**Product**
A cordless robot that vacuums the floor of a home swimming pool.

**Who needs it and why**
- Owners of small and mid-size pools who don't want a mains cable in the water or a hose on the skimmer.
- Sold by a consumer pool brand and made under contract. The owner sets it up, empties it and rinses it without tools.

**Goals**
- Cleans flat floors of up to 80 m², down to 2 m deep, for 1.6 h on a charge.
- Turns back at walls by itself. The owner can adjust how its track curves.
- Moves at least 8 m³ of water an hour and keeps grit of 0.2 mm and coarser.
- Holds at least 3.5 litres of debris.
- Passes over flat main-drain covers without getting stuck.

**Limits**
- Size: at most 480 × 440 mm on the floor, 420 mm high.
- Mass: at most 6.5 kg dry.
- Rating: 11.1 V, 50 W, IP68 (IEC 60529) at 2 m.
- Lifted out full of water on a 4 mm cord; drains within 20 s.

**Environment and safety**
- Chlorinated or salted water up to 35 °C; strong sun at the poolside.
- No hand may reach moving blades, at the outlets or with the filter removed.
- No live contacts in the water. It stops when out of the water.

**Must fit**
- The brand's 12.6 V, 1.8 A charger. Its plug takes two 3 mm pins, 8.4 mm apart.

**Volume and maker**
- 30,000 a year.
- The maker is a plastics moulder with an assembly line. Its tools take at most four side slides, and assembly is by hand with screwdrivers and small presses.

---

**What the pool asks of it**

Two load cases set the structure. Lifted out full, the cleaner weighs 5.7 kg plus 9.5 litres of water: 15.2 × 9.81 = 149 N. At 2 m depth, 0.02 MPa presses on everything sealed. The energy budget is 1.6 h from an 11.1 V battery at no more than 50 W.

**Moving and sucking with one stream**

1. **The pump's own jet drives the cleaner.** Geared wheels would need another drive with its own seals, and they need grip. With about 9 N on the floor under water, soft tyres at a friction of 0.5 pull 4.5 N at best, and less on algae. The jet gives about 4.3 N whatever the floor is like. So the four wheels run free on plain acetal stub axles.

2. **Two propellers, one for each direction.** One pump with a diverter valve would need an actuator and a large moving seal. A second motor adds 0.36 kg, and the idle outlet then needs only doors that the water itself works. Two 775-size motors lie back to back, and only one runs at a time. Both draw from the space above the filter.

3. **The propeller is 66 mm across with a pitch of 25 mm.** At 3,000 rpm the pitch advances 1.25 m/s. Through 3,300 mm² that would be 15 m³/h without slip; I expect about 11. The 49 mm nozzle bore turns this into a jet of 1.6 m/s. The propeller and seals need about 0.075 N m, and the motor is rated at 0.1 N m.

4. **Doors shut the idle nozzle.** Otherwise the running pump would draw unfiltered water through it. Two side doors and a lower flap are opened by the jet. Its 1.3 kPa on half the bore gives a door about 24 N mm, against 1.1 N mm of spring. The flap throws the jet upward, which presses the cleaner down.

**Finding the wall and steering**

5. **A hinged fin senses travel.** A timer suits one pool length only, and bumpers need a moving part at each end. The fin leans while water flows past and stands up when the cleaner stalls. At 16 m/min the drag is about 0.24 N at 120 mm, or 29 N mm upright and 22 at its 30° stop, against 19 N mm of spring. That margin is thin, so the tank test settles the spring.

6. **Magnets work the fin sensor and the switch.** Each carries a magnet past a reed switch inside the sealed case, so neither needs a shaft through the wall.

7. **The owner steers by turning the nozzles.** Each turns 40° each way against a scale. An O-ring squeezed 12% seals it and holds the setting. The hard PP wheels skid easily, so a small side force can curve the track.

**Keeping dirt in and water out**

8. **Dirt stays in the tray, under a flat screen.** Two floor mouths, 190 × 24 mm, lead into it. Sprung flaps close them when the pump stops. A 180 micron polyester mesh lies above, welded between two ABS frames. The top unlatches and the screen lifts out. A bag would be smaller, but it is harder to rinse.

9. **The tray drains through its floor.** Fourteen screened windows, 22 × 24 mm, lie over silicone flaps that suction holds shut. Out of the pool, the water pushes them open.

10. **One sealed case holds battery, board and motors.** It is PC-ABS with a PC lid, sealed by an O-ring in a bore. Water pressure pushes the lid on. A relief valve opens at 0.3 bar if a cell vents.

11. **The motor caps are die-cast aluminium.** A motor loses about 13 W. At an estimated 1.2 K/W through the cap, it runs 16 K above the pool. A plastic cap would keep that heat in.

12. **Steel keeps it on the floor.** Two bars, 165 × 25 × 12 mm, weigh 0.39 kg each and supply 6.7 N of the 9 N under water. Holes in the tubes' ends let trapped air out.

**Lifting 149 N by the top**

13. **The cord eye** has about 34 mm² beside its 5.5 mm hole: 149 / 34 = 4.4 MPa.

14. **Two latches join top and tray.** Each is a leaf of its side cover, 65 mm wide and 1.7 mm thick, hooked 2.2 mm under a ledge. The ledge's edge is only 1.1 mm from the leaf's middle. If one latch took all 149 N, it would bend at 149 × 1.1 / 31 = 5 MPa.

**Making 30,000 a year**

- Most outer mouldings are ASA, for sun and chlorine; the wheels are PP and the fin is clear PC. Most inner ones are ABS or PP; stub axles, rollers and doors are acetal.
- Shell and pump case each use the full four slides. Case bores are formed by slides, so no parting line crosses a seal.
- Side covers and end panels fit either side or end, so each needs one design.
- Motor caps are cast with stock, then sleeve and seats are turned in one chucking. An epoxy electrocoat of 0.02 mm then covers the whole cap. Turning leaves room for it on each side, so the shaft seals' seat is 16.04 mm bare and 16 mm coated.
- Contact pins are cold headed in 316 steel. Ballast is sawn bar, plated and powder coated.
- Drain flaps are pressed silicone, whose barbed studs pull through the floor.
- Bought: motors, 3S3P 18650 pack of 6.6 Ah, shaft seals, O-rings, springs' wire, reeds, magnets, relief valve, plugs and screws.

**Wires**

All leads stay inside the case and end in keyed plugs. Battery and motor leads lie in loops, so the lid lifts 80 mm with them connected. A diode keeps the charge pins dead in water, and a resistor drains what it leaks. Two electrodes tell the controller when it is out of the pool.

**Assembly and service**

1. Fit the tray: wheels, drains, rollers, inlet flaps, ballast and brush.
2. Press seals into the motor caps; add motors and propellers. Push the caps into the case and screw on the ducts.
3. Lay in the battery, plug in the board under the lid, close and leak-test.
4. Screw the side covers to the shell. Raise the pump unit into it from below and add switch ring and collar.
5. Push in the nozzles and set the end panels over them. Add guard and fin.
6. Lay in the filter and latch the top on.

The owner needs only the latches. A battery change is workshop work: end panels, nozzles, guard and collar come off before the pump unit drops out.

**Check against the brief**

- Size: met, 430 × 390 × 375 mm with the fin upright, and about 454 mm long while a nozzle's flap is open. The limit is 480 × 440 × 420 mm.
- Mass: met, 5.7 kg against 6.5.
- Run time 1.6 h: to be tested. 6.6 Ah / 3.3 A = 2.0 h with a new pack, and less as it ages.
- 11.1 V: met by the pack. 50 W: not shown. Normal running takes about 36 W and a full pack an estimated 45, but 36 × (12.6 / 11.1)³ = 53 W if speed follows voltage. The controller must cap it.
- 80 m²: to be tested. 16 m/min × 0.19 m × 96 min sweeps 292 m², over three times the floor.
- Flow 8 m³/h: to be tested, since the nozzles' ring takes some of it (see Blades); estimated 9.7 on a low pack without that loss, which may be (9.7 − 8) / 9.7 = 17.5% at most.
- Grit 0.2 mm: to be tested. The mesh is 180 micron, but the fin's arm leaves about 7 cm² of its slot open, and the pump draws some unfiltered water in there, more as the mesh clogs. But the slot lies 214 mm above the floor. If all 11 m³/h, or 3,060,000 mm³/s, went in there from a half sphere around it, the pull at the floor would be 3,060,000 / (2π × 214²) = 11 mm/s, and sand of 0.2 mm sinks at about 20. Only grit that is stirred up can pass this way, so the test must also run with a half-clogged mesh.
- Debris 3.5 litres: to be tested; estimated 4.1.
- Draining in 20 s: to be tested; estimated 10 s.
- IP68 at 2 m: to be tested on every case.
- Turning back at walls: to be tested, with the fin's thin margin in mind. The nozzles' ring slows the cleaner, and 7% less speed would use that margin up: 22 × 0.93² = 19 N mm. The fin would then need a weaker spring.
- Adjustable track: to be tested. The nozzles turn by hand, but how far the track then curves depends on how easily the wheels skid.
- Drain covers: to be tested. Two rollers stand 1.5 mm off the floor to carry the tray over them.
- Lifting full on the cord: to be tested. At about 5 MPa, eye and latches leave room for a threefold peak at the eye's hole, as ASA yields near 40. But the side covers' lugs and screws carry the tray too, and their stress has to be worked out.
- Blades: to be tested with the test finger. A hand is stopped by the guard's 9 mm slots and by the nozzle's vanes, which have a ring through them. The vanes alone would leave gaps of about 15 mm, which pass a finger. The blades start 82 mm behind the mouth, but only 82 − 11.5 = 70.5 mm behind the vanes' front edge, and the test finger is 80 mm long. The ring's radius is 14.2 mm inside and 15.6 mm outside. That leaves 24.4 − 15.6 = 8.8 mm around it, and a circle of 2 × (14.2 − 2.2) / 3 = 8.0 mm between the vanes within it. The test finger is 12 mm thick. The jet's loss has to be measured.
- Dead contacts: open. The charge pins are to be tested, but the two electrodes need a sensing voltage in the water. Ask the buyer whether it may stay; if not, another water sensor must replace them.
- Stopping in air: to be tested.
- Charger: met for the pins, 3 mm and 8.4 mm apart. The brief doesn't give the plug's outline, so get it from the brand before releasing the keyed shroud.
- Emptying and rinsing without tools: met, with two hand latches and a loose screen.
- Salt water at 35 °C and sun: to be tested. Left bare, the motor caps' turned seats would corrode first and let water past the seals to the battery, so the caps are coated after turning. Corrosion is still likeliest there, where pressing in the seals may scratch the coat.
- Four slides: met; shell and pump case use four each.
- Volume: moulding and assembly times have yet to be worked out. The filter's weld also takes more than screwdrivers and small presses, so ask the maker for a welder or buy the filter welded.

One weakness remains in the mouldings. The shell's cord eye, fin post and screw bosses, the covers' lugs, and the tray's axle sockets and latch ramps meet their walls without a radius, as the nozzles' rings meet their vanes. They need radii before the tools are cut, and drop tests should look there first.

design.py (build123d, millimetres) builds the pieces and their assembly, and ends with product, the parts list, where each made piece names the folder of its shop programs. Its other words: bodies: what moves as one, the first standing still; joins: how the copies of a body hold; joints: a tree, each at 0 in the pose drawn; stops: copies that meet at the end of a range; rolls: how it runs on the floor; springs: their two ends; cables: drawn only; order: each copy with the way it comes from, and how far; show: about six seconds of the product at work; along: threaded on before the wire is fixed; limbs: a latch, tab or flap that bends as part of its piece; yearly: how many are made in a year; spec: the ratings, loads, sizes and flows of such a product; drives: what moves each axis. Part 1 of 3:

FILE: design.py
"""Cordless water-jet pool floor cleaner. X runs along the axles, Y along the travel, Z up; left and right are as seen from the front."""
from functools import cache
from math import acos, asin, cos, degrees, hypot, radians, sin, tan

from build123d import *


# Screws for plastics, and their holes
big_screw, big_pilot, big_clear = 3.9, 3.1, 4.3
small_screw, small_pilot, small_clear = 2.9, 2.3, 3.2
lid_big_pilot, lid_small_pilot = 3.35, 2.5  # wider in the lid, whose polycarbonate cracks round a tight screw
draft = tan(radians(1))
# Inside corners of the mouldings: half a wall between walls, a quarter at the roots of ribs and bosses and in glands
corner_r, root_r = 1.4, 0.7

# Body
wall = 2.8
axle_y, axle_z = 146, 69  # the seam between shell and tray lies at the axles' height
tube_r, lip_r, flare_x, tube_x = 58, 65.5, 140, 155
deck_z, deck_y = 258, 61.5
side_x, side_lean = 143.4, 0.282  # the side wall's plane: its x at the floor, and its lean
end_y, ledge_y, ledge_z = 147, 159, 138.5
vents, vent_d = [(63, 54), (74, 85)], 3  # in the deck's corners, and in the grip wells
tube_vent_z, tube_vent_d = axle_z + 54, 6  # in each tube's end, behind the wheel
eye_y, eye_z, eye_d = -51, 265, 5.5
tray_x, tray_floor, tray_round = 143, 13, 14
tower_r, guide_y = 24, (axle_y - 38, axle_y + 38)
seat_x, seat_y, seat_z = 122.2, 194, 60.8  # the filter's seat

# Side covers: corners of the outer edge, the crest and the window, as (y, z, length of the blend)
cover_edge = [(119, 258.5, 40), (149.5, 171.5, 20), (163, 133, 3), (104, 0, 16)]
cover_crest = [(74, 246.5, 14), (115.5, 171.5, 22), (100, 140, 4), (66, 73, 16)]
cover_window = [(64.5, 232, 8), (92, 160.5, 12), (78, 135, 4), (56, 95.5, 8)]
crest_x, crest_lean, cover_wall = 177.5, 0.335, 3.2
flute_z, flute_pitch, flute_stand = 145, 30, 10
cover_foot, skirt_x, skirt_y = 35, 148.2, 80
latch_x, latch_y, latch_z, arrow_z, cover_rib_y = 151.2, 33, 60, 53, 74.5
latch_t, catch_x, catch_y, catch_z, catch_depth, catch_ribs, latch_range = 1.7, 149.25, 28, 38.5, 2.2, (-26, -13, 0, 13, 26), 7
# Each cover has four lugs that pass through the shell's wall; their screws are driven straight up through its open bottom
cover_screws = [(side_x - side_lean * z - 8.3, y * s, z) for y, z in ((110, 163), (60, 89)) for s in (-1, 1)]
cover_lug_t, cover_tab_y, cover_tab_z, cover_corner_r = 2.66, 48, 247, 1

# End panels
panel_wall, panel_x = 2.6, 141.6
panel_foot, panel_knee, panel_r, panel_top_y = (162.5, 140), (120, 256.5), 40, 88
cone_y, cone_r, cone_slope, cone_bore = 166, 45.2, 0.6, 43.6
panel_tab, panel_tab_w = (72, 154.6), 16
panel_post, panel_post_z = (50, 110), 234

# Nozzles; their pieces have Z along the jet, Y up, and the mouth at 0
jet_z, mouth_y, mouth_rake = 135.5, 202, 5
nozzle_r, nozzle_len, nozzle_range, nozzle_flute_pitch = 42.4, 53, 40, 18
face_t, window_r, window_x, sill_y = 1.8, 38.4, 28.2, -29.5
seat_depth, jet_r, spigot_r, spigot_len = 8.4, 24.5, 27.15, 65.5
liner_r, liner_flat = nozzle_r - 3.2, 0.6  # a flat on the rim keeps the gate's stub off the nozzle's wall
nozzle_screw_x, pad_z, pad_t, keeper_r, keeper_angle = 36.2, -8.1, 3.1, 47, 35
door_w, door_x, door_z, door_range, knuckle_r, knuckle_len = 26, 30, -3.5, 75, 2.2, 16
door_heel, knuckle_top, pivot_r, flap_pin_x, vanes, vane_z = 4.5, 12.4, 1.5, 7.2, 6, -11.5
vane_ring = (14.2, 15.6, 5)  # inner and outer radius, and length; with it no gap between the vanes is over 9
door_finger, door_lip = 3.2, (0.9, 0.65, 0.8)  # the spring's finger from the pivot; its lip's width, thickness and height
flap_y, flap_z, flap_range = -28, -6, 50

# Wheels; their pieces have Z along the axle and the inner face at 0
wheel_x, wheel_w, wheel_r, crown, spokes, tread_grooves = 157, 38, axle_z, 2, 5, 60
cap_d, dish_r, drain_r, drain_d, web_z, bridge_w = 24, 52, 31, 14, 9.5, 7
axle_d, axle_flats, hub_start, hub_end, web_t, rim_r = 11, 9, 6, 29, 2.5, 64.5
cap_foot, cap_bead, cap_bead_z, cap_fingers, cap_catch, cap_gate_flat = 22, 0.45, 24.2, 6, 6.8, 0.05
roller_y, roller_z, roller_r, roller_t = 167.5, 20, 18.5, 4.4
hood_z, hood_t, hood_screw_x = 36, 2.8, 16

# Switch and fin
switch_y, ring_r, ring_top, ring_flutes, switch_range = 17, 28.5, 274, 36, 180
recess_z, recess_r, lobe_r, lobe_circle = 250.3, 41.5, 9, 44
collar_top, collar_seat = 256.6, 252.6
ring_foot, stop_lug = 252.1, 7
neck_r, neck_top, neck_rim, socket_size, socket_top = 20, 272, (15.5, 1.8), (19.2, 13.2), 284.5
fin_z, fin_lean, fin_range, arm_r, arm_d = 195, 8, 30, 34, 12.4
fin_magnet, switch_magnet, magnet_r, magnet_z = (8, 15), (3, 8), 24, 258  # diameter and length
potting = 1  # epoxy over the fin's magnet
post_d, post_end, link_out, link_web, link_in = 7.6, -108, -115.5, -99, -61
blade_t, stem_t, stem_z, fin_foot = 2, 3, (66, 104), 40.6  # the stem thins into the blade between these heights
blade = [(-114, 38), (-74.5, 180, 5), (-27, 180, 42), (-27, stem_z[1], 8), (-94.7, stem_z[0]), (-100.5, 46, 6), (-96, fin_foot), (-107.2, fin_foot),
         (-107.2, 38)]
fin_ribs, fin_rib_z, fin_rib_pitch = [(-97, -64), (-92, -37), (-88, -30), (-83, -30), (-79, -33), (-74, -44)], 86, 16

# Pump unit; cap, motor, propeller and duct have Z along the shaft and the motor's face at 0
case_r, case_floor, case_top, case_wall = 50.5, 101, 236.5, 3
motor_y, barrel_r, cap_screw_r, motor_screw_x, motor_tag_x = 80, 25.4, 42.5, 14.5, 16
shaft_d, shaft_end_d, shaft_flat, washer_t = 5, 4, 1.5, 0.8
lead_in = (1, 2.7)  # 20 degrees at the mouth of each sealing bore: wider by, deep
lid_top, lid_gland, lid_spigot = case_top + case_wall, (2.6, 6.4), 9.5  # gland and spigot are measured down from the rim
cap_t, nose_len, sleeve_r, sleeve_bore, sleeve_len = 3, 19.5, 25.15, 21.15, 13.5  # the cap's sizes are over its coat of 0.02
cap_groove_r, cap_groove = 23.4, (-8.1, -4.8)
pilot_r, pilot_depth, seal_r, seal_depth, shaft_hole_r = 8.8, 4.7, 8, 17.3, 3.2  # the motor's 17.5 boss, and two shaft seals 5 x 16 x 6
valve_at, valve_d, valve_gland = (37, 0), 8, 1.15
prop_r, prop_z, prop_len, prop_pitch, prop_blades, prop_sweep = 33, 24, 16, 25, 3, 90
prop_root_t, prop_tip_t, prop_nose_t, prop_tail_t = 3.4, 1.8, 0.4, 0.7
duct_r, duct_end = 34, 63.8
nozzle_gland_r = spigot_r + 2.2  # squeezes the nozzle's greased O-ring 54 x 2.5 lightly, so that a hand turns the nozzle
pack_size, pack_z, pack_play, cushion_size = (68, 58, 57), 159, 1.4, (10, 2)  # the cushion takes up a pack that is 1 over or under size
board_size, board_round, board_z, board_t = (52, 66), 2, 226, 1.6
board_screws = [(x, y) for x in (-21.5, 21.5) for y in (-28.5, 28.5)]
pack_posts = [(x, y) for x in (-30, 30) for y in (-21, 21)]
lid_screws = [(61 * cos(radians(a)), 61 * sin(radians(a))) for a in (30, 150, 210, 330)]
collar_screws = [(lobe_circle * cos(radians(a)), switch_y + lobe_circle * sin(radians(a))) for a in (30, 150, 270)]
charge_x, electrode_x, electrode_y, pin_gland, screw_gland = 4.2, 10, -39.5, (5.95, 1.7), 0.95
contacts = [(s * x, y, z) for x, y, z in ((charge_x, switch_y, neck_top), (electrode_x, electrode_y, lid_top)) for s in (-1, 1)]
contact_d, contact_tail, contact_top = 3, 9, 12.5
contact_collar, contact_shank = (5.5, 1.5), (4.2, 3.5)  # a hexagon's flats and height; the shank's diameter and length
pin_lead_in = (0.6 * tan(radians(19)), 0.6)  # on the shank and in the gland, for an O-ring 4 x 1.2 that is squeezed by 0.3: across, long
contact_seat = contact_collar[1] + contact_shank[1]  # the lid's thickness at a pin
nut_t, tag_t = 2.4, 0.5  # M3; the nut clamps tag and washer on the pin's own shoulder, so the lid bears none of its force
reed_d, reed_len = 5, 15
# A reed is blind to a pole that faces its middle. The fin's magnet does so at either stop; upright it faces the reed's top, and closes it with 2 mT.
fin_reed_z = fin_z + arm_r * cos(radians(fin_range)) - 1
reeds = [(0, switch_y + 14.3, neck_top - case_wall), (-41.5, switch_y, fin_reed_z + reed_len / 2)]  # their tops: switch, fin
# Connectors under the board, below the lid's spigot, where a finger reaches them: x, y, the way that each faces, poles, pitch
vh_pitch, ph_pitch = 3.96, 2
plugs = {"battery": (0, -22, 270, 3, vh_pitch), "front motor": (15, -7, 0, 2, vh_pitch), "rear motor": (15, 7, 0, 2, vh_pitch),
         "neck": (-5, 26, 90, 4, ph_pitch), "signal": (-21, 0, 180, 5, ph_pitch)}
plug_sizes = {vh_pitch: (8.5, 16), ph_pitch: (4.8, 8)}  # high, long

# Inside the tray
floor_z = tray_floor + wall
inlet_x, inlet_y, inlet_z = 95, (112, 136), 26
hinge_y, hinge_z, inlet_len, inlet_range, inlet_lift, lug_x, lug_top = 104, 27.2, 37, 55, 31, 110, 29.4
ballast_size, ballast_y, ballast_screw_x = (165, 25, 12), 66, 93
channel_y, channel_z, brush_spine, brush_screw_x, brush_flange = 7, 21.7, (206, 5.6, 3), 110, 2.4
brush_bite = 0.3  # the tips bend on the floor by this and by the axles' play
# Two screened drains empty the 9.5 litres inside in about 10 s; weep holes empty the pockets outside the filter's seat
drain_y, drain_window, drain_bar, drain_windows, drain_border = 28, (22, 24), 3, 7, 3.5
drain_x = (drain_windows * (drain_window[0] + drain_bar) - drain_bar) / 2
drain_flap_t, drain_root, drain_range, stud_d, stud_y, stud_x = 1.5, 42.5, 20, 3.2, 46.5, (-84, -42, 0, 42, 84)
weep_d, weeps = 6, [(128, 22), (128, 62), (128, 100), (129, axle_y), (147, axle_y)]
filter_x, filter_y, filter_rim, filter_t, mesh_t = 124.3, 195.7, 16, 3, 0.3
filter_z, filter_keel, filter_upstand, gasket_size = axle_z - 2 * filter_t - mesh_t, 14, 9, (4, 3)
filter_studs = [(x, y) for x in (-114, 0, 114) for y in (-186, 0, 186) if x]
guard_x, guard_y, guard_z, guard_top = 111, 188, 80, 102
guard_slot, guard_bar, guard_slots = (9, 35), (3, 4), (18, 8)
guard_screws = [(x, y) for x in (-85, 85) for y in (-172, 172)]
# Torsion springs: wire, mean radius, coils, pitch, first leg, last leg
flap_spring, flap_spring_x = (0.6, 2.8, 5, 0.7, 12, 12), 103
fin_spring, fin_spring_x = (0.8, 4.9, 3.5 - fin_lean / 360, 1, 11, 14), -96.3
# The forks for its legs, from and to above the pivot, and their ends in X; the link's passes under the shell's
link_fork, link_fork_end, shell_fork, shell_fork_end = (6.5, 9.5), -92, (10.5, 14), -95.6
fin_seat_d, fin_seat_play = 11, 0.15  # a shoulder on the post keeps the coil against the link
door_spring, door_spring_y = (0.3, 1.9, 6 + 145 / 360, 0.35, 7, 4), 12.9  # 1.1 N mm shut, against 0.4 of weight with the nozzle turned
nozzle_spring, nozzle_spring_x = (0.4, 1.45, 7 + 280 / 360, 0.45, 4.6, 10.5), -23.2  # 2 N mm shut and 5 open, against 1.7 of weight

SIDES = (-1, 1)
CUT, KEEP = Mode.SUBTRACT, Mode.INTERSECT


# ---------------------------------------------------------------- sketches and plain features
def sketch(plane, *corners):
    """A closed outline on a plane; a third number rounds that corner."""
    points, edges, marks = [plane.from_local_coords((c[0], c[1])) for c in corners], [], []
    for k, corner in enumerate(corners):
        p = points[k]
        if len(corner) < 3:
            marks.append((p, None, p))
            continue
        u, v = (points[k - 1] - p).normalized(), (points[(k + 1) % len(points)] - p).normalized()
        half = acos(u.dot(v)) / 2
        marks.append((p + u * (corner[2] / tan(half)), p + (u + v).normalized() * (corner[2] / sin(half) - corner[2]), p + v * (corner[2] / tan(half))))
    for (a, middle, b), following in zip(marks, marks[1:] + marks[:1]):
        edges += [Edge.make_three_point_arc(a, middle, b)] if middle is not None else []
        edges.append(Edge.make_line(b, following[0]))
    face = Face(Wire(edges))
    return face if face.normal_at().dot(plane.z_dir) > 0 else Face(Wire([edge.reversed() for edge in reversed(edges)]))


def both_sides(*corners):
    """The corners of one half, followed by their mirror images."""
    return [*corners, *((-c[0], *c[1:]) for c in reversed(corners))]


def grown(face, by):
    return Face(face.outer_wire().offset_2d(by)) if by else face


def prism(plane, start, end, *corners):
    return Solid.extrude(sketch(plane.offset(start), *corners), plane.z_dir * (end - start))


def turned(plane, *corners, start=0, arc=360):
    """A section of (radius, height) corners, revolved about the plane's normal."""
    return plane * Solid.revolve(sketch(Plane.XZ, *corners), arc, Axis.Z).rotate(Axis.Z, start)


def pin(plane, u, v, start, end, d, d_end=None):
    """A boss or core pin along the plane's normal, d across at start and d_end at its end."""
    return turned(plane.shift_origin(plane.from_local_coords((u, v))), (0, start), (d / 2, start), ((d_end or d) / 2, end), (0, end))


def cored(plane, u, v, mouth, floor, d):
    """A hole with half a degree of draft, d across half way down."""
    depth = abs(floor - mouth)
    return pin(plane, u, v, mouth, floor, d + depth / 100, d - depth / 100)


def rib(plane, u0, u1, v0, v1, start, end, lean=0.0):
    """A block along the plane's normal that is smaller by lean on each side at its end."""
    (u0, u1), (v0, v1) = sorted((u0, u1)), sorted((v0, v1))
    ends = [Wire.make_polygon([(u0 + s, v0 + s, h), (u1 - s, v0 + s, h), (u1 - s, v1 - s, h), (u0 + s, v1 - s, h)]) for h, s in ((start, 0), (end, lean))]
    return plane * Solid.make_loft(ends, ruled=True)


def tapered(face, height, by):
    """A drafted extrusion: the outline has grown by so much at that height."""
    return Solid.make_loft([grown(face, 0.01).outer_wire(), grown(face, by).moved(Location(face.normal_at() * height)).outer_wire()], ruled=True)


def inside_corners(part, where=lambda middle: True, least=40):
    """The edges at which the surface turns inward by more than the least angle; where picks among them, by their middles."""
    sides, found = {}, []
    for face in part.faces():
        for edge in face.edges():
            sides.setdefault(edge, []).append(face)
    for edge, faces in sides.items():
        if len(faces) == 2 and where(edge @ 0.5):
            first, second = (face.normal_at(edge @ 0.5) for face in faces)
            found += [edge] if first.get_angle(second) > least and first.cross(second).dot(edge % 0.5) < 0 else []
    return ShapeList(found)


def about_z(shape, count=2):
    return [shape.rotate(Axis.Z, 360 * k / count, transform=True) for k in range(count)]


def left_and_right(shape):
    return [shape, shape.mirror(Plane.YZ)]


def four_corners(shape):
    return [copy for half in left_and_right(shape) for copy in about_z(half)]


XY, YZ, XZ = Plane.XY, Plane.YZ, Plane.XZ
JET = Plane((0, 0, jet_z), (-1, 0, 0), (0, 1, 0))  # along the rear jet, Y up
SWITCH = Plane((0, switch_y, 0))
RAKE = Rot(mouth_rake, 0, 0)  # a nozzle's mouth leans outward at the top
CORNERS = [(sx, sy) for sy in SIDES for sx in SIDES]
HUBS = [Plane((sx * wheel_x, sy * axle_y, axle_z), z_dir=(sx, 0, 0), x_dir=(0, 0, -1)).location for sx, sy in CORNERS]


def side(z):
    return side_x - side_lean * z


def on_side(p):
    return abs(abs(p.X) - side(p.Z)) < 0.1


def between_sides(foot_x):
    return prism(XZ, -250, 250, *both_sides((foot_x, 0), (foot_x - side_lean * 300, 300)))


def at(place, *point):
    return [round(v, 2) for v in (place * Pos(*point)).position]


def lobed(r, r_lobe, start, end, by, *edge_r):
    """The collar's three-lobed outline, grown by so much at its end; edge_r rounds it at its start."""
    rounds = [turned(Plane((x, y, 0)), (0, start), (size, start, *edge_r), (size + by, end), (0, end))
              for x, y, size in ((0, switch_y, r), *((*place, r_lobe) for place in collar_screws))]
    return rounds[0].fuse(*rounds[1:])


# ---------------------------------------------------------------- shell and tray; t is the depth under the skin
@cache
def tubes(t, start=0, arc=360):
    flare = (lip_r - tube_r) / (tube_x - flare_x)
    section = [(0, -tube_x - 1), (lip_r + flare - t * 1.1, -tube_x - 1), (tube_r - t, -flare_x - t / 5, 12)]
    tube = turned(Plane((0, axle_y, axle_z), z_dir=(1, 0, 0), x_dir=(0, 0, -1)), *section, *((c[0], -c[1], *c[2:]) for c in reversed(section)), start=start,
                  arc=arc)
    below = [(tube_x - t - 80 * draft, axle_z - 80), (tube_x - t, axle_z)] if arc == 360 else [(tube_x + 10 * draft, axle_z - 10)]
    ends = prism(XZ, -250, 250, *both_sides(*below, (tube_x - t - 80 * draft, axle_z + 80)))
    return about_z((tube & ends).solid())


def troughs(t):
    return about_z(pin(JET, 0, 0, 135, 220, 2 * (nozzle_r + 0.8 + t)))


@cache
def shell_body(t):
    sides = between_sides(side_x - t * hypot(1, side_lean))
    tower = sketch(YZ.offset(-150), *both_sides((end_y + (103 + 2 * t) * draft, axle_z - 2 * t), (end_y, 172, 6), (96, 205, 60), (64, 236, 20),
                                                (deck_y, deck_z, max(3.2, t + corner_r + 0.4))))
    ledge = sketch(YZ.offset(-150), (127, 97), (ledge_y + 19, 97), (ledge_y + 19, 113), (ledge_y + 0.8, 128, 9), (ledge_y, ledge_z, 4.5), (127, ledge_z))
    with BuildPart() as body:
        add([*([tube.moved(Pos(0, 0, -0.02)) for tube in tubes(t)] if t else tubes(0, 90, 180)),
             *about_z((Solid.extrude(grown(ledge, -t), (300, 0, 0)) & sides).solid())])
        add(troughs(t), mode=CUT)
        add(Solid.extrude(grown(tower, -t), (300, 0, 0)) & sides)
        add(four_corners(pin(XY, *panel_post, 185, panel_post_z - t, 16 - 2 * t, 14.4 - 2 * t)))  # posts under the panels
        add(lobed(recess_r + t * 0.85, lobe_r + t * 0.85, recess_z - t, deck_z + 2, 0.2, *([] if t else [corner_r])), mode=CUT)
    return body.part


def fin_slot():
    reach = fin_range + degrees(asin((arm_d / 2 - 0.15) / arm_r))
    return turned(Plane((0, switch_y, fin_z), (0, 0, 1), (1, 0, 0)), (arm_r - 9, -175), (arm_r + 8, -175), (arm_r + 8, -70), (arm_r - 9, -70), start=-reach,
                  arc=2 * reach)


def cover_holes():
    """Slots in the +X wall for the side cover's lugs and tabs."""
    holes = [rib(YZ, y - 5.8, y + 5.8, z - 1.5, z + 1.5, x + 4.3, 175) for x, y, z in cover_screws]
    return holes + [rib(YZ, s * cover_tab_y - 5.4, s * cover_tab_y + 5.4, cover_tab_z - 1.4, cover_tab_z + 1.4, 68, 175) for s in SIDES]


def seat_wall(root, rim, lean):
    """The wall round the filter, 3 thick at its root; its corners are rounded inside and out."""
    blocks = [rib(XY, -seat_x - t, seat_x + t, -seat_y - t, seat_y + t, root, rim, by) for t, by in ((1.5, lean), (-1.5, -lean))]
    outer, inner = (block.fillet(r, block.edges().group_by(Axis.Z)[1]) for block, r in zip(blocks, (corner_r + 2, corner_r)))
    return outer - inner


def axle_notches():
    return four_corners(pin(YZ, axle_y, axle_z, tube_x - 6, tube_x + 4, 2 * tower_r + 0.6))


def tube_vents():
    """Holes in the tubes' +X ends, which let the air out of the pockets outside the skirt as the cleaner sinks"""
    return [pin(YZ, s * axle_y, tube_vent_z, tube_x - 6, 175, tube_vent_d) for s in SIDES]


@cache
def make_shell():
    inside, screw_seat = shell_body(wall / 2), panel_post_z - wall
    with BuildPart() as shell:
        add(shell_body(0))
        add(shell_body(wall), mode=CUT)
        fillet(inside_corners(shell.part, lambda p: not on_side(p) and abs(p.Z - screw_seat) > 0.1), corner_r)
        # skirt that presses the filter on its seat
        skirt = seat_wall(130, axle_z, 0.6)
        add([solid for tube in tubes(wall / 2) for solid in (skirt & tube).cut(*troughs(wall / 2)).solids()])
        shelf = rib(XY, seat_x, tray_x - 1.5, -100, 100, axle_z, axle_z + wall).cut(*tubes(wall / 2))
        add(left_and_right(shelf))  # closes the tray beside the wall
        fillet(inside_corners(shell.part, lambda p: on_side(p) or abs(p.X) > seat_x or abs(p.Y) > seat_y), root_r)
        for s in SIDES:  # within the skirt, and on round its end
            fillet(inside_corners(shell.part, lambda p: -seat_x < p.X < 3 - seat_x and s * p.Y > 0), root_r)
        add(axle_notches(), mode=CUT)
        add([copy for hole in tube_vents() for copy in left_and_right(hole)], mode=CUT)
        # eyelet for the rope
        add(prism(YZ, -3, 3, (eye_y - 9, deck_z - 2), (eye_y - 1.5, eye_z + 17, 6.2), (eye_y + 13, deck_z - 2))
            & prism(XZ, 0, 80, *both_sides((2.25, deck_z - 2), (1.9, eye_z + 8))))
        add(pin(YZ, eye_y, eye_z, -3, 3, eye_d), mode=CUT)
        add([copy for x, y in vents for copy in four_corners(pin(XY, x, y, 200, deck_z + 1, vent_d))], mode=CUT)
        add([pin(SWITCH, 0, 0, recess_z - 4, recess_z + 1, 2 * neck_r + 2), *(pin(XY, x, y, recess_z - 4, recess_z + 1, big_clear) for x, y in collar_screws)],
            mode=CUT)
        # nozzle bearings and stops, panel seats
        add(about_z(pin(JET, 0, 0, end_y - 4, end_y + 3, 2 * spigot_r + 1.5)), mode=CUT)
        stop_x = nozzle_r + 0.9
        add(four_corners(rib(XY, stop_x, stop_x + 4, end_y - 1, end_y + 5, ledge_z - 1, jet_z + (stop_x + 0.1) / tan(radians(nozzle_range + keeper_angle)),
                             0.1)))
        add(four_corners(pin(XY, *panel_post, panel_post_z - 4, panel_post_z + 1, big_clear)), mode=CUT)
        add(four_corners(rib(XY.shift_origin(panel_tab), -panel_tab_w / 2 - 0.1, panel_tab_w / 2 + 0.1, -1.3, 1.3, ledge_z - 3.5, ledge_z + 1)), mode=CUT)
        # upright bosses over the covers' lugs
        for x, y, z in cover_screws:
            foot = z + cover_lug_t / 2
            boss = pin(XY, x, y, foot, foot + 42, 7.4, 8.2) + rib(XY, x, x + 9, y - 2.2, y + 2.2, foot, foot + 20, -0.2)
            add(left_and_right((boss & inside).solid()))
            add(left_and_right(cored(XY, x, y, foot - 1, foot + 14, big_pilot)), mode=CUT)
        add([copy for hole in cover_holes() for copy in left_and_right(hole)], mode=CUT)
        # bosses for the guard
        add([(pin(XY, x, y, guard_top, 125, 8, 8.8) & inside).solid() for x, y in guard_screws])
        add([cored(XY, x, y, guard_top - 1, guard_top + 15.5, big_pilot) for x, y in guard_screws], mode=CUT)
        # the fin's post, its slot, and the shoulder and fork that hold its spring
        wire, coil_r, coils, pitch = fin_spring[:4]
        shoulder = fin_spring_x + coils * pitch + wire / 2 + fin_seat_play
        add(pin(YZ, switch_y, fin_z, 1.4 - side(fin_z), post_end, post_d + 0.1, post_d - 0.3))
        add(pin(YZ, switch_y, fin_z, -side(fin_z + fin_seat_d / 2 + 2), shoulder, fin_seat_d + 0.15, fin_seat_d) - between_sides(side_x - 1))
        add(cored(YZ, switch_y, fin_z, post_end - 1, -side(fin_z) - 1, big_pilot), mode=CUT)
        for s in SIDES:
            y = switch_y + coil_r + s * (wire / 2 + 0.95)
            add(rib(YZ, y - 0.9, y + 0.9, fin_z + shell_fork[0], fin_z + shell_fork[1], -84, shell_fork_end, 0.11))
        add(fin_slot(), mode=CUT)
    return shell.part


@cache
def tray_body(t):
    with BuildPart() as body:
        add(tubes(t))
        extrude(sketch(XZ, *both_sides((tray_x - t - 1, tray_floor + t, tray_round - t), (tray_x - t + 0.2, axle_z + 11))), axle_y, both=True)
        extrude(sketch(YZ, *both_sides((channel_y + t + 0.4, 0), (channel_y + t, channel_z + t))), 150, both=True, mode=CUT)  # channel for the brush
        add(left_and_right(rib(XY, tray_x - 7 - t, 160, -latch_y - 2 - t, latch_y + 2 + t, 0, catch_z + t, 0.7)), mode=CUT)  # finger room behind the latch
    return body.part


def inlet_mouth(t, top):
    return rib(XY, -inlet_x - t, inlet_x + t, inlet_y[0] - t, inlet_y[1] + t, 5, top, (top - 5) * draft)


def roller_slot(t):
    return rib(XY, -roller_t / 2 - 0.9 - t, roller_t / 2 + 0.9 + t, roller_y - roller_r - 1.2 - t, roller_y + roller_r + 1.2 + t, 0, hood_z + 1, -0.35)


def catch():
    """The ledge that a latch hooks under, and the ramps that spread the latch as the top comes down."""
    ramp = prism(XZ, -latch_y, latch_y, (tray_x - 2, catch_z), (catch_x, catch_z), (catch_x, catch_z + 2), (tray_x + 0.2, axle_z - 1), (tray_x - 2, axle_z - 1))
    ledge = prism(XZ, -catch_y, catch_y, (tray_x - 2, catch_z), (catch_x, catch_z), (catch_x, catch_z + 2), (tray_x - 2, catch_z + 2.8))
    return [ledge & rib(YZ, -catch_y, catch_y, 30, 50, tray_x - 2, catch_x + 1, 0.15),
            *(ramp & rib(YZ, y - 1, y + 1, 30, 80, tray_x - 2, catch_x + 1, 0.15) for y in catch_ribs)]


def axle_foot(play):
    """Between a stub axle's two flats, in the wheel's frame; the flats keep it from turning under its screw."""
    half, foot = axle_flats / 2 + play, tube_x - wheel_x
    return prism(YZ, -12, 12, *both_sides((half - 0.07, foot - 5), (half + 0.03, hub_start - 1.2), (half + 1.3, hub_start - 0.1), (12, hub_start - 0.1), (12, 40)))


def tray_root(p):
    """Whether a corner lies clear of the roller wells, the guides and the notches in the springs' forks."""
    x, y = abs(p.X), abs(p.Y)
    well = x < 11 and abs(y - roller_y) < roller_r + 4.5
    guide = x > tray_x + 1 and any(abs(y - place) < 2 for place in guide_y)
    fork = abs(x - flap_spring_x) < 1 and y < hinge_y and p.Z > floor_z + 1 and y > hinge_y - flap_spring[4]
    return not (well or guide or fork)


@cache
def make_tray():
    inside = tray_body(wall / 2)
    wire, coil_r, leg = *flap_spring[:2], flap_spring[4]
    with BuildPart() as tray:
        add(tray_body(0))
        add(tray_body(wall), mode=CUT)
        split(bisect_by=XY.offset(axle_z), keep=Keep.BOTTOM)
        fillet(inside_corners(tray.part), corner_r)
        # what stands on the floor: filter seat, ties, gussets, guides that centre the shell, inlet mouths, hinge lugs, bosses and roller wells
        standing = [seat_wall(5, seat_z, 0.55)]
        standing += [c for y in (48, 76) for c in four_corners(rib(XY, seat_x, tray_x + 2, y - 1.2, y + 1.2, 5, seat_z - 1, 0.5))]
        standing += [c for s in SIDES for c in four_corners(prism(XZ, -axle_y - s * 14 - 2, -axle_y - s * 14 + 2, (tube_x - 22, 5), (tube_x, 5),
            (tube_x, axle_z), (tube_x - 9, axle_z)) & rib(XY, 100, 170, axle_y + s * 14 - 1.3, axle_y + s * 14 + 1.3, 0, axle_z, 0.6))]
        guide = [(tube_x - 11, 5), (tube_x - 1, 5), (tube_x - 1, axle_z), (tube_x - wall - 0.3, axle_z), (tube_x - wall - 0.35, axle_z + 2.5),
                 (tube_x - wall - 1.5, axle_z + 4.5), (tube_x - 7, axle_z + 4.5)]
        standing += [c for y in guide_y for c in four_corners(prism(XZ, -y - 2, -y + 2, *guide) & rib(XY, 100, 170, y - 1.4, y + 1.4, 0, axle_z + 5, 0.65))]
        standing += about_z(inlet_mouth(2.4, inlet_z))
        standing += four_corners(rib(XY, lug_x - 0.2, lug_x + 3.4, hinge_y - 5, hinge_y + 5, 5, lug_top, 0.25))
        rest = hinge_z - coil_r - wire / 2  # the flap spring's leg lies in a fork
        fork = both_sides((3.2, 5), (2.9, rest + 3), (1.2, rest + 3), (wire / 2 + 0.15, rest))
        standing += about_z(prism(XZ, leg - hinge_y - 5, leg - hinge_y + 1, *((flap_spring_x + x, z) for x, z in fork))
                            & rib(XY, 90, 120, hinge_y - leg, hinge_y - leg + 2.6, 5, rest + 3, 0.25))
        standing += four_corners(pin(XY, ballast_screw_x, ballast_y, 5, lug_top, 8.8, 8))
        standing += about_z(rib(XY, -5.8, 5.8, roller_y - roller_r - 4, roller_y + roller_r + 4, 5, hood_z, 0.3))
        standing += about_z(rib(XY, -10.6, 10.6, roller_y - 4.9, roller_y + 4.9, 5, hood_z, 0.3))
        standing += four_corners(pin(XY, hood_screw_x, roller_y, 5, hood_z, 7, 6.2))
        add([solid for piece in standing for solid in (piece & inside).solids()])
        fillet(inside_corners(tray.part, tray_root), root_r)
        fillet(inside_corners(tray.part, lambda p: abs(p.X) < 11 and abs(p.Y) < roller_y + 6), root_r)  # the roller wells
        add([*about_z(inlet_mouth(0, inlet_z + 1)), *about_z(roller_slot(0))], mode=CUT)
        add(about_z(prism(YZ, -8, 8, (roller_y - 2.2, roller_z - 2.2, 2.1), (roller_y + 2.2, roller_z - 2.2, 2.1), (roller_y + 2.4, hood_z + 1),
                          (roller_y - 2.4, hood_z + 1)) & rib(XY, -7.7, 7.7, 150, 190, 10, hood_z + 1, -0.28)), mode=CUT)
        add(four_corners(prism(YZ, lug_x - 1, lug_x + 5, (hinge_y - 2.2, hinge_z - 2.2, 2.1), (hinge_y + 2.2, hinge_z - 2.2, 2.1), (hinge_y + 2.3, lug_top + 1),
                               (hinge_y - 2.3, lug_top + 1))), mode=CUT)
        add([*four_corners(cored(XY, ballast_screw_x, ballast_y, lug_top + 1, floor_z, big_pilot)),
             *four_corners(cored(XY, hood_screw_x, roller_y, hood_z + 1, hood_z - 16, small_pilot))], mode=CUT)
        # lead-in for the filter, drain windows, holes for the drain flaps' studs, and weep holes
        add(rib(XY, 1.7 - seat_x, seat_x - 1.7, 1.7 - seat_y, seat_y - 1.7, seat_z - 2.6, seat_z + 0.1, -1.4), mode=CUT)
        with BuildSketch(XY.offset(tray_floor)):
            with Locations((0, -drain_y), (0, drain_y)), GridLocations(drain_window[0] + drain_bar, 1, drain_windows, 1):
                RectangleRounded(*drain_window, 2)
            with Locations(*((x, s * stud_y) for x in stud_x for s in SIDES)):
                Circle(stud_d / 2)
        extrude(amount=wall, mode=CUT)
        add([copy for x, y in weeps for copy in four_corners(pin(XY, x, y, 0, floor_z + 3, weep_d))], mode=CUT)
        # bosses for the brush, and the latches' catches
        add(left_and_right(pin(XY, brush_screw_x, 0, channel_z + 1, channel_z + 10.5, 6.6, 6.3)))
        add(left_and_right(cored(XY, brush_screw_x, 0, channel_z - 1, channel_z + 8.3, small_pilot)), mode=CUT)
        add([copy for piece in catch() for copy in left_and_right(piece.solid())])
        # tongues that locate the filter and the shell
        tongue = prism(YZ, 50, 70, (seat_y + 0.2, 41.5), (seat_y + 3.4, 45.5), (seat_y + 7.4, 57), (seat_y + 8.5, axle_z - 2), (seat_y + 8.4, axle_z),
                       (seat_y + 6.8, axle_z), (seat_y + 6.4, axle_z + 4), (seat_y + 3.8, axle_z + 4), (seat_y + 2.9, seat_z), (seat_y + 0.2, seat_z))
        add(four_corners((tongue & rib(XY, 58.8, 61.2, 150, 250, 40, 80, 0.4)).solid()))
        # towers and sockets for the stub axles
        tower = pin(YZ, axle_y, axle_z, tube_x - 5, tube_x + 1, 2 * tower_r) & prism(XZ, -200, -100, (tube_x - wall, axle_z), (tube_x, axle_z),
            (tube_x - 0.3, axle_z + 30), (tube_x - wall + 0.3, axle_z + 30))
        add([*four_corners(tower.solid()), *four_corners(pin(YZ, axle_y, axle_z, tube_x - 1, wheel_x + hub_start - 0.4, axle_d + 5.5))])
        socket = turned(Plane((0, axle_y, axle_z), z_dir=(1, 0, 0)), (0, tube_x - 4), (big_clear / 2, tube_x - 4), (big_clear / 2, tube_x + 0.2),
                        (axle_d / 2 - 0.24, tube_x + 0.2), (axle_d / 2 - 0.17, tube_x + 7), (axle_d / 2 + 0.7, tube_x + 8), (0, tube_x + 8))
        add(four_corners((socket & HUBS[-1] * axle_foot(0.05)).solid()), mode=CUT)
    return tray.part


# ---------------------------------------------------------------- side cover, built on +X
def cover_ring(corners, stand):
    """A closed curve through blended corners (y, z, blend), each at its stand from the wall."""
    points = [Vector(side(z) + h, y, z) for (y, z, blend), h in zip(corners, stand)]
    points += [Vector(p.X, -p.Y, p.Z) for p in reversed(points)]
    blends = [c[2] for c in corners + corners[::-1]]
    ends = [[p + (points[(k + step) % 8] - p).normalized() * blends[k] for step in SIDES] for k, p in enumerate(points)]
    return Wire([edge for k, p in enumerate(points) for edge in (Edge.make_bezier(ends[k][0], p, ends[k][1]),
        Edge.make_line(ends[k][1], ends[(k + 1) % 8][0]))])


def blended(first, second, share):
    return [tuple(a + (b - a) * share for a, b in zip(p, q)) for p, q in zip(first, second)]


@cache
def cover_ridge():
    high = [crest_x - crest_lean * z - side(z) for y, z, blend in cover_crest]
    edge, window, crest = cover_ring(cover_edge, [0] * 4), cover_ring(cover_window, [0] * 4), cover_ring(cover_crest, high)
    belly = cover_ring(blended(cover_edge, cover_crest, 0.4), [h * share for h, share in zip(high, (0.5, 0.56, 0.52, 0.4))])
    brow = cover_ring(blended(cover_crest, cover_window, 0.08), [h - 0.5 for h in high])
    skins = [Shell.make_loft([edge, belly, crest]), Shell.make_loft([crest, brow, window], ruled=True)]
    return Solid(Shell([*(face for skin in skins for face in skin.faces()), Face(edge, [window])])).fix()


@cache
def cover_body(share):
    """The ridge less its flutes: 0 gives the skin, 1 the hollow behind it."""
    with BuildPart() as body:
        add(cover_ridge().moved(Pos(-share * cover_wall, 0, 0)))
        for k in range(3):
            z = flute_z + k * flute_pitch
            floor = Plane((side(z) + flute_stand - k * 0.6, 0, z), (cos(radians(20)), 0, sin(radians(20))), (0, -1, 0))
            extrude(grown(sketch(floor, (0, -3.2, 4.2), (30, -15.4), (30, 15.4), (0, 3.2, 4.2)), share * 2.5), 180, both=True, mode=CUT)
    return body.part


@cache
def make_side_cover():
    with BuildPart() as cover:
        add(cover_body(0))
        add(cover_body(1), mode=CUT)
        fillet(inside_corners(cover.part), cover_corner_r)
        # lip along the foot, and the latch with its own lip and its arrow
        add(prism(XZ, -skirt_y, skirt_y, (skirt_x - 2, cover_foot), (skirt_x + 1.6, cover_foot), (skirt_x + 1.6, cover_foot + 1.2),
                  (skirt_x - 0.5, cover_foot + 5.5)))
        hook_x, hook_z, back = catch_x - catch_depth, catch_z - 0.35, latch_x - latch_t
        add(prism(XZ, -latch_y, latch_y, (skirt_x - 2, cover_foot), (latch_x + 1.8, cover_foot), (latch_x + 1.8, cover_foot + 1.2), (latch_x, cover_foot + 5),
                  (latch_x, latch_z + 2), (back, latch_z + 2)))
        add(prism(YZ, latch_x - 0.5, latch_x + 0.3, (-12.5, arrow_z), (12.5, arrow_z), (0, arrow_z + 4.5)))
        # its back: lead-in, hook and a leaf that bends under the fingers
        add(prism(XZ, -latch_y, latch_y, (tray_x - 2, cover_foot - 1), (back + 1.2, cover_foot - 1), (hook_x, hook_z - 0.7), (hook_x, hook_z), (back, hook_z, 0.5),
                  (back, latch_z), (skirt_x + 0.2, latch_z + 6), (tray_x - 2, latch_z + 6)), mode=CUT)
        # outline round the tubes, slits beside the latch, arch over the fin's arm
        arch = [(skirt_y, -5), (skirt_y, 96, 60), (117, 135.2, 60), (175, 135.2), (175, -5)]
        slit = [(latch_y - 4, cover_foot - 1), (latch_y - 0.6, cover_foot + 4), (latch_y - 0.6, latch_z), (latch_y + 0.6, latch_z),
                (latch_y + 0.6, cover_foot + 4), (latch_y + 4, cover_foot - 1)]
        heel = [(skirt_y + 1, cover_foot + 6), (skirt_y - 5, cover_foot), (-skirt_y + 5, cover_foot), (-skirt_y - 1, cover_foot + 6), (-skirt_y - 1, -5),
                (skirt_y + 1, -5)]
        add([prism(YZ, 90, 160, *((s * c[0], *c[1:]) for c in outline)) for s in SIDES for outline in (arch, slit)], mode=CUT)
        add(prism(YZ, 90, 160, *heel), mode=CUT)
        add(prism(YZ, 60, 100, (-52, 229), (0, 241.5, 165), (52, 229), (0, 220)), mode=CUT)
        # the rib behind each grip well
        within = cover_body(0.5)
        add([(rib(YZ, s * cover_rib_y - 1, s * cover_rib_y + 1, 222, 262, 100, 68, 0.3) & within).cut(between_sides(side_x)) for s in SIDES])
        fillet(inside_corners(cover.part, lambda p: abs(abs(p.Y) - cover_rib_y) < 1.5 and p.Z > 215), cover_corner_r / 2)
        # lugs, each on a web, and tabs
        for x, y, z in cover_screws:
            plan = prism(XY, z - 3, z + 3, (x - 5.5, y - 5.2, 4), (x + 40, y - 5.9), (x + 40, y + 5.9), (x - 5.5, y + 5.2, 4))
            lug = plan & rib(YZ, y - 7, y + 7, z - cover_lug_t / 2 - 0.32, z + cover_lug_t / 2 + 0.32, x + 40, x - 5.5, 0.4)
            web = (rib(YZ, y - 1.1, y + 1.1, z - 9, z + 9, x + 45, x, 0.4) & within).cut(between_sides(side_x))
            add([lug & within, lug & between_sides(side_x + 1), web])
            add(pin(XY, x, y, z - 3, z + 3, big_clear), mode=CUT)
        for s in SIDES:
            tab = rib(YZ, s * cover_tab_y - 5.3, s * cover_tab_y + 5.3, cover_tab_z - 1.3, cover_tab_z + 1.3, 100, side(cover_tab_z) - 6, 0.32)
            add([tab & within, tab & between_sides(side_x + 1)])
    return cover.part


# ---------------------------------------------------------------- end panel, built on +Y
@cache
def panel_body(t):
    (foot_y, foot_z), (knee_y, top) = panel_foot, panel_knee
    rake = (foot_y - knee_y) / (top - foot_z)
    section = sketch(YZ.offset(-120), (foot_y + 20 * rake, foot_z - 20), (knee_y, top, panel_r), (panel_top_y, top, max(2.8, t + corner_r + 0.1)),
                     (panel_top_y - 8, foot_z - 20))
    mouth = cone_r - t * hypot(1, cone_slope)
    with BuildPart() as body:
        add(Solid.extrude(grown(section, -t), (240, 0, 0)) & between_sides(panel_x - t))
        add(turned(JET, (0, cone_y - 28), (mouth + 28 * cone_slope, cone_y - 28), (mouth, cone_y), (0, cone_y)))
    return body.part


def panel_opening(t):
    outline = sketch(YZ.offset(-120), (60, 100), (173, 100), (140.7, 191), (135, 196), (117.5, 243, 30), (94, 249), (92, 238), (60, 238))
    return Solid.extrude(grown(outline, t), (240, 0, 0))


@cache
def make_end_panel():
    inside, foot_z = panel_body(panel_wall / 2), panel_foot[1]
    with BuildPart() as panel:
        add(panel_body(0))
        add(panel_body(panel_wall), mode=CUT)
        # the back is open: a lip for the fingers and a flange on each side remain
        add(panel_opening(0), mode=CUT)
        keeper = prism(YZ, -52, 52, (end_y + 5.5, foot_z - 1), (end_y + 7.1, foot_z - 1), (end_y + 7.6, 190), (end_y + 5, 190))
        add(keeper & inside & rib(XY, -52, 52, 100, 200, foot_z - 1, 190, -0.5))  # holds the nozzle in
        split(bisect_by=XY.offset(foot_z), keep=Keep.TOP)
        add(pin(JET, 0, 0, 135, cone_y + 1, 2 * cone_bore), mode=CUT)
        # tabs and screw bosses
        tab = rib(XY.shift_origin(panel_tab), -panel_tab_w / 2, panel_tab_w / 2, -1.25, 1.25, 165, ledge_z - 3.6, 0.3)
        add(left_and_right((tab & inside).solid()) + left_and_right((pin(XY, *panel_post, panel_post_z, 255, 8, 8.7) & inside).solid()))
        fillet(inside_corners(panel.part, least=35), panel_wall / 2)
        add(left_and_right(cored(XY, *panel_post, panel_post_z - 1, panel_post_z + 15, big_pilot)), mode=CUT)
        # the scale: a tick for each 10 degrees
        for angle in range(-nozzle_range, nozzle_range + 1, 10):
            length = 6.5 if angle % 20 == 0 else 3.5
            groove = [(cone_r + d + cone_slope * s, cone_y - s) for d, s in ((-0.28, 0.8), (1, 0.8), (1, 0.8 + length), (-0.28, 0.8 + length))]
            add(turned(JET, *groove, start=90 + angle - 0.7, arc=1.4), mode=CUT)
    return panel.part


# ---------------------------------------------------------------- nozzle
def behind_mouth(level):
    return rib(Plane(RAKE), -100, 100, -100, 100, level - 150, level)

@cache
def make_nozzle():
    with BuildPart() as nozzle:
        add(pin(XY, 0, 0, -nozzle_len, 5, 2 * nozzle_r, 2 * nozzle_r - 1.3) & behind_mouth(0))
        fillet(nozzle.faces().sort_by(Axis.Z)[-1].edges(), 0.8)
        add(pin(XY, 0, 0, -nozzle_len, 5, 2 * nozzle_r - 4.6, 2 * nozzle_r - 6.1) & behind_mouth(-face_t), mode=CUT)
        flute = turned(Plane((0, nozzle_r + 4.6, 0)), (0, 5), (6.15, 5), (5.6, -25), (4, -28), (0, -28))
        add([flute.rotate(Axis.Z, angle) for angle in range(-90, 91, nozzle_flute_pitch)], mode=CUT)  # the grip, on the upper half
        pad = prism(XZ, -nozzle_r - 2, 3 - nozzle_r, *both_sides((5.6, 2 - nozzle_len), (5.2, -29.5, 4)))
        add([pad & turned(XY, (nozzle_r - 1, -nozzle_len), (nozzle_r + 0.3, -nozzle_len), (nozzle_r, -28), (nozzle_r - 1, -28)),
             rib(XY, -0.7, 0.7, nozzle_r - 1, nozzle_r + 0.7, 2 - nozzle_len, -30.5, 0.2)])  # index mark on its pad
        with BuildSketch(XY.offset(5)):
            Circle(window_r)
            Rectangle(2 * window_x, 2 * window_r, mode=KEEP)
            with Locations((0, sill_y)):
                Rectangle(29, 12, align=(Align.CENTER, Align.MAX), mode=CUT)
            Rectangle(2 * (door_x + knuckle_r + 0.4), 2 * knuckle_len + 1.2)
        extrude(amount=-12, mode=CUT)
        # bosses for the liner, and the sector that the panel keeps
        add(left_and_right(rib(XY, nozzle_screw_x - 2.6, nozzle_r - 1.6, -2.8, 2.8, 0.5 - face_t, pad_z, 0.1)))
        add(left_and_right(pin(XY, nozzle_screw_x, 0, pad_z - 1, -1.5, 1.75)), mode=CUT)
        add(turned(XY, (nozzle_r - 1, -nozzle_len), (keeper_r, -nozzle_len), (keeper_r, 3 - nozzle_len), (nozzle_r - 1, 3 - nozzle_len),
                   start=90 - keeper_angle, arc=2 * keeper_angle))
    return nozzle.part


@cache
def make_nozzle_liner():
    plate = behind_mouth(-seat_depth) - behind_mouth(-seat_depth - 2.5)
    before_plate = behind_mouth(-face_t - 0.1) - behind_mouth(-seat_depth - 1)
    with BuildPart() as liner:
        add(turned(XY, (jet_r - 0.3, 0), (spigot_r + 0.6, 0), (spigot_r - 0.04, 1 - spigot_len), (spigot_r - 0.7, -spigot_len), (jet_r + 0.7, -spigot_len))
            & behind_mouth(-seat_depth))
        add(turned(XY, (jet_r + 1, 0), (liner_r, 0), (liner_r, -20), (jet_r + 1, -20)) & plate)
        split(bisect_by=XZ.offset(liner_flat - liner_r))
        # vanes take the propeller's swirl out of the jet, and bar the bore to a hand
        add(about_z(rib(XY, -jet_r - 1.5, jet_r + 1.5, -1.1, 1.1, vane_z, vane_z - 44, 0.4), vanes)[:vanes // 2])
        fillet(inside_corners(liner.part), root_r)
        inner, outer, long = vane_ring  # keeps fingers from passing between the vanes
        add(turned(XY, (inner, vane_z), (outer, vane_z), (outer - 0.1, vane_z - long), (inner + 0.1, vane_z - long)))
        add(left_and_right(pin(XY, nozzle_screw_x, 0, pad_z - pad_t, pad_z, 5.6)))
        # cradles for the doors' pivots, lugs for the flap's pins (the nozzle's wall keeps them in), posts that the shut doors rest on
        r = pivot_r + 0.15
        slot = prism(Plane(RAKE * XZ.location), -30, 30, (door_x - r, door_z - r, r - 0.05), (door_x + r, door_z - r, r - 0.05), (door_x + r + 0.05, 0),
                     (door_x - r - 0.05, 0))
        for s in SIDES:
            y = at(RAKE, 0, s * (knuckle_len + 2.3), door_z)[1]
            add(left_and_right(((rib(XY, door_x - 3.2, door_x + 3.2, y - 1.9, y + 1.9, -14, 2, 0.16) & before_plate) - slot).solid()))
        stop_x, stop_z = at(Pos(door_x, 0, door_z) * Rot(0, door_range, 0), 2.9, 0, -1)[::2]  # where an open door's heel lands
        add(left_and_right((rib(XY, stop_x - 3, stop_x, -12, 12, -12, 0) & (behind_mouth(stop_z) - behind_mouth(-seat_depth - 1))).solid()))
        y, z = at(RAKE, 0, flap_y, flap_z)[1:]
        add(left_and_right((rib(XY, 14.7, 18.9, y - 2.7, y + 2.7, -14, z + 2.3, 0.1) & before_plate).solid()))
        add(left_and_right(pin(YZ, y, z, 14, 20, 2.1)), mode=CUT)
        add(left_and_right((pin(XY, 10, 32, -6.5, 2, 3.2, 3) & behind_mouth(-2.1)).solid()))
        add(left_and_right(pin(XY, nozzle_screw_x, 0, pad_z - pad_t, pad_z, 2.5)), mode=CUT)
        # slots for the springs' fixed legs
        x, y = at(RAKE, door_x - door_spring[1] - door_spring[0] / 2, door_spring_y, -seat_depth)[:2]
        add(left_and_right(rib(XY, x, x + 1.2, y - 0.6, y + 2.8, -14, -6)), mode=CUT)
        x, y = at(RAKE, nozzle_spring_x, flap_y + nozzle_spring[1] + nozzle_spring[0] / 2, flap_z - nozzle_spring[4])[:2]
        add(rib(XY, x - 0.6, x + 0.6, y - 1.2, y, -15, -9), mode=CUT)
    return liner.part


def door_section():
    """Seen from above: the two doors meet in a low roof."""
    return [(0.25, 0), (door_w, door_z - 1), (door_x, door_z - 1), (door_x, door_z + 1), (door_w, door_z + 1), (0.25, 2)]


@cache
def make_right_door():
    with BuildPart() as door:
        with BuildSketch(XY.offset(-6)):
            Circle(window_r - 0.6)
            notch = [(0, -2.3), (8, -2.3, 7), (16.3, -36), (17.2, -36)]
            ear = [(door_w, -knuckle_len), (door_x, -knuckle_len), (door_x, knuckle_top), (door_w, knuckle_top)]
            add(sketch(XY, *notch, (door_w, -25.4), *ear, (door_w, 25.4), (14, 40), (0, 40)), mode=KEEP)
        extrude(amount=10)
        extrude(sketch(XZ, *door_section()), 45, both=True, mode=KEEP)
        add([pin(XZ, door_x, door_z, -knuckle_top, knuckle_len, 2 * knuckle_r), pin(XZ, door_x, door_z, -knuckle_len - 3.8, knuckle_len + 3.8, 2 * pivot_r)])
        add([rib(XY, door_x, door_x + door_heel, s * 6, s * 12, door_z - 1, door_z + 1) for s in SIDES])  # heels that end the swing
        # the spring's leg bears under this finger, and a lip keeps it from sliding off the end
        finger, (wide, thick, high) = door_x + door_finger, door_lip
        add([rib(XY, finger, door_x + door_heel, 11, knuckle_len, door_z - 1, door_z + 1),
             rib(XY, finger, finger + wide, knuckle_len - thick, knuckle_len, door_z - 1, door_z - 1 - high)])
    return door.part


@cache
def make_left_door():
    with BuildPart() as door:
        add(mirror(make_right_door(), YZ, mode=Mode.PRIVATE))
    return door.part


@cache
def make_nozzle_flap():
    back = flap_z - knuckle_r
    with BuildPart() as flap:
        with BuildSketch(XY.offset(back)):
            add(sketch(XY, *both_sides((14.5, flap_y), (14.5, -22.5), (25.4, -17), (25.4, 27, 22))))
        extrude(amount=2)
        add(pin(YZ, flap_y, flap_z, -14.5, 14.5, 2 * knuckle_r))
        add(tapered(sketch(XY.offset(back + 1.8), *both_sides((13, flap_y + 1), (7.3, -3, 6.4))), 2.2, -0.2))  # tongue in the doors' notch
        add(prism(YZ, -8, 8, (flap_y, flap_z), (flap_y, flap_z + 2.1), (flap_y - 4, flap_z + 2.1), (flap_y - 4, flap_z + 1), (flap_y - 2.1, flap_z + 0.6),
                  (flap_y - 2.1, flap_z)))  # tail that ends the swing
        add(left_and_right(pin(YZ, flap_y, flap_z, flap_pin_x - 0.3, 15, 2.2)), mode=CUT)
    return flap.part


# ---------------------------------------------------------------- wheels
def wheel_cell(t, z):
    return grown(sketch(XY.offset(z), (13.6, 0, 8), (47, -24.3, 10), (63, 0), (47, 24.3, 10)), t)


def wheel_dish(t):
    """The bowl that the spokes stand in."""
    return turned(XY, (0, web_z + web_t - t), (dish_r + t, web_z + web_t - t), (dish_r + 3 + t, wheel_w - 0.3), (0, wheel_w - 0.3))


def cap_windows():
    """Through these the mould forms the undersides of the hub cap's catches; they lean 3 degrees where steel shuts on steel"""
    top, lean = cap_bead_z + 0.2, 0.85
    ring = turned(XY, (10.1, web_z - 1), (cap_d / 2 + cap_bead + 0.25, web_z - 1), (cap_d / 2 + cap_bead + 0.1, top), (10.1 + lean, top))
    half = cap_catch / 2 + lean + 0.05
    return about_z((ring & rib(XY, 5, 20, -half, half, web_z - 1, top, lean)).solid(), spokes)


def bridge_pockets():
    """They hollow the bridges from behind"""
    return about_z(rib(XY, cap_d / 2 + 2.1, cap_d / 2 + 5.5, -2.1, 2.1, web_z - 1, wheel_w - 5, 0.25), spokes)


@cache
def make_wheel():
    """One hard moulding, tread and all: it skids at a friction of about 0.2, so that a turned nozzle can steer."""
    bore, seat, web_top, middle, shoulder = axle_d / 2, cap_d / 2, web_z + web_t, wheel_w / 2, wheel_r - crown
    with BuildPart() as wheel:
        with BuildSketch(XZ):
            with BuildLine():
                ThreePointArc((shoulder, 1), (wheel_r, middle), (shoulder, wheel_w - 1))
                Polyline((shoulder, wheel_w - 1), (shoulder - 0.6, wheel_w), (rim_r + 1, wheel_w), (rim_r + 1, 0), (shoulder - 0.6, 0), (shoulder, 1))
            make_face()
        revolve(axis=Axis.Z)
        grooves = []
        for k in range(tread_grooves):
            for s in SIDES:
                start, floor = (3.5, wheel_r - 0.9) if (k + (s > 0)) % 2 else (8.5, wheel_r - 1.4)
                ramp = Plane((floor, 0, middle + s * start), (0, s, 0), (middle - start, 0, s * (floor - shoulder + 0.9)))
                grooves.append(prism(ramp, 0, 4, (-1.4, 0, 1), (1.4, 0, 1), (1.7, 19), (-1.7, 19)).rotate(Axis.Z, 360 * (k + 0.5) / tread_grooves))
        add(grooves, mode=CUT)
        back = [(bore + 0.5, hub_start), (bore + 3, hub_start), (bore + 3.1, web_z), (dish_r + 2.2, web_z), (dish_r + 5.3, wheel_w - 2.6),
                (rim_r - 0.3, wheel_w - 2.6), (rim_r + 0.3, 0)]
        face = [(rim_r + 1.2, 0), (rim_r + 1.2, wheel_w), (dish_r + 3, wheel_w), (dish_r, web_top), (seat + 3.4, web_top), (seat + 2.8, wheel_w)]
        cup = [(seat + cap_bead + 0.2, wheel_w), (seat + cap_bead + 0.04, cap_foot), (seat - 0.6, cap_foot)]
        hub = [(seat - 0.8, web_top), (bore + 2.7, web_top), (bore + 2.5, hub_end), (bore + 0.17, hub_end), (bore - 0.04, hub_start + 0.5)]
        revolve(sketch(XZ, *back, *face, *cup, *hub), Axis.Z)
        cell = tapered(wheel_cell(2.7, web_z + 1), 30, -0.32) - tapered(wheel_cell(0, web_z + 1), 30, 0.32)
        add(about_z((cell & wheel_dish(1.2)).solid(), spokes))
        add(about_z(rib(XY, seat + 1.4, seat + 6.6, -bridge_w / 2 - 0.35, bridge_w / 2 + 0.35, web_z + 1, wheel_w - 2.5, 0.35), spokes))  # bridges to the spokes
        catches = turned(XY, (seat + 0.03, cap_bead_z + 0.2), (seat + 1.5, cap_bead_z + 0.2), (seat + 1.5, wheel_w - 2), (seat + 0.7, wheel_w - 2.2),
                         (seat + 0.12, wheel_w - 4))
        add(about_z((catches & rib(XY, 5, 20, -cap_catch / 2, cap_catch / 2, cap_bead_z, wheel_w, 0.2)).solid(), spokes))  # for the hub cap
        add([*cap_windows(), *bridge_pockets()], mode=CUT)
        add(turned(XY, (0, wheel_w - 2), (seat + 4, wheel_w - 2), (dish_r + 2, wheel_w + 0.1), (dish_r + 2, wheel_w + 3), (0, wheel_w + 3)),
            mode=CUT)  # the face is dished
        with PolarLocations(drain_r, spokes):
            Hole(drain_d / 2, depth=web_top + 0.5)
    return wheel.part


def cap_slits():
    """They part the hub cap's skirt into spring fingers"""
    slit = prism(XZ, -cap_d / 2 - 0.8, 2.5 - cap_d / 2, *both_sides((1.9, cap_foot - 1), (1.4, wheel_w - 4.5, 1)))
    return about_z(slit, cap_fingers)


@cache
def make_hub_cap():
    r, top = cap_d / 2, wheel_w - 1.6
    with BuildPart() as cap:
        bead = [(r, cap_bead_z), (r + cap_bead, cap_bead_z), (r + cap_bead - 0.02, cap_bead_z - 0.6), (r - 0.1, cap_foot)]
        revolve(sketch(XZ, (0, top), (r - 0.15, top, 0.6), *bead, (r - 1.1, cap_foot), (r - 1.4, top - 1.6), (0, top - 1.6)), Axis.Z)
        add(cap_slits(), mode=CUT)
        add(rib(XY, r - cap_gate_flat, r + 1, -r, r, cap_foot - 1, cap_bead_z), mode=CUT)  # one finger's bead gives way to the gate's stub
    return cap.part


@cache
def make_stub_axle():
    foot, head = tube_x + 0.2 - wheel_x, hub_end + 0.4
    with BuildPart() as axle:
        revolve(sketch(XZ, (big_pilot / 2 + 0.07, foot), (axle_d / 2 - 0.8, foot), (axle_d / 2 - 0.28, foot + 0.5), (axle_d / 2, head), (9, head),
                       (9, head + 2.4), (3.2, head + 2.4), (2.8, foot + 16.5), (0, foot + 16.5), (0, foot + 14), (big_pilot / 2 - 0.07, foot + 14)), Axis.Z)
        add(axle_foot(0), mode=KEEP)
    return axle.part


@cache
def make_roller():
    half = roller_t / 2
    with BuildPart() as roller:
        section = [(0.8, 0.5), (0.88, 7.3), (1.9, 7.3), (2, half + 0.3), (3, half + 0.3), (3.4, 1.2), (roller_r - 4, 1.2), (roller_r - 3.2, half),
                   (roller_r, half, half - 0.1)]
        revolve(sketch(XZ, *section, *((c[0], -c[1], *c[2:]) for c in reversed(section))), Axis.Z)
    return roller.part


def hood_blister(t):
    return tapered(sketch(XY.offset(-t), *both_sides((5.2 - t, -15 + t, 3 - t), (5.2 - t, 15 - t, 3 - t))), 5.6, -0.4)


@cache
def make_roller_hood():
    with BuildPart() as hood:
        with BuildSketch():
            RectangleRounded(11.6, 2 * roller_r + 7, 2)
            SlotOverall(2 * hood_screw_x + 8, 10)
        extrude(amount=hood_t)
        add(hood_blister(0))
        add(hood_blister(2), mode=CUT)
        add(left_and_right(rib(XY, 3.7, 7.5, -2.1, 2.1, 0.5, roller_z + 2.2 - hood_z, 0.15)))  # fingers on the roller's pivots
        with Locations((hood_screw_x, 0, hood_t), (-hood_screw_x, 0, hood_t)):
            Hole(small_clear / 2)
    return hood.part
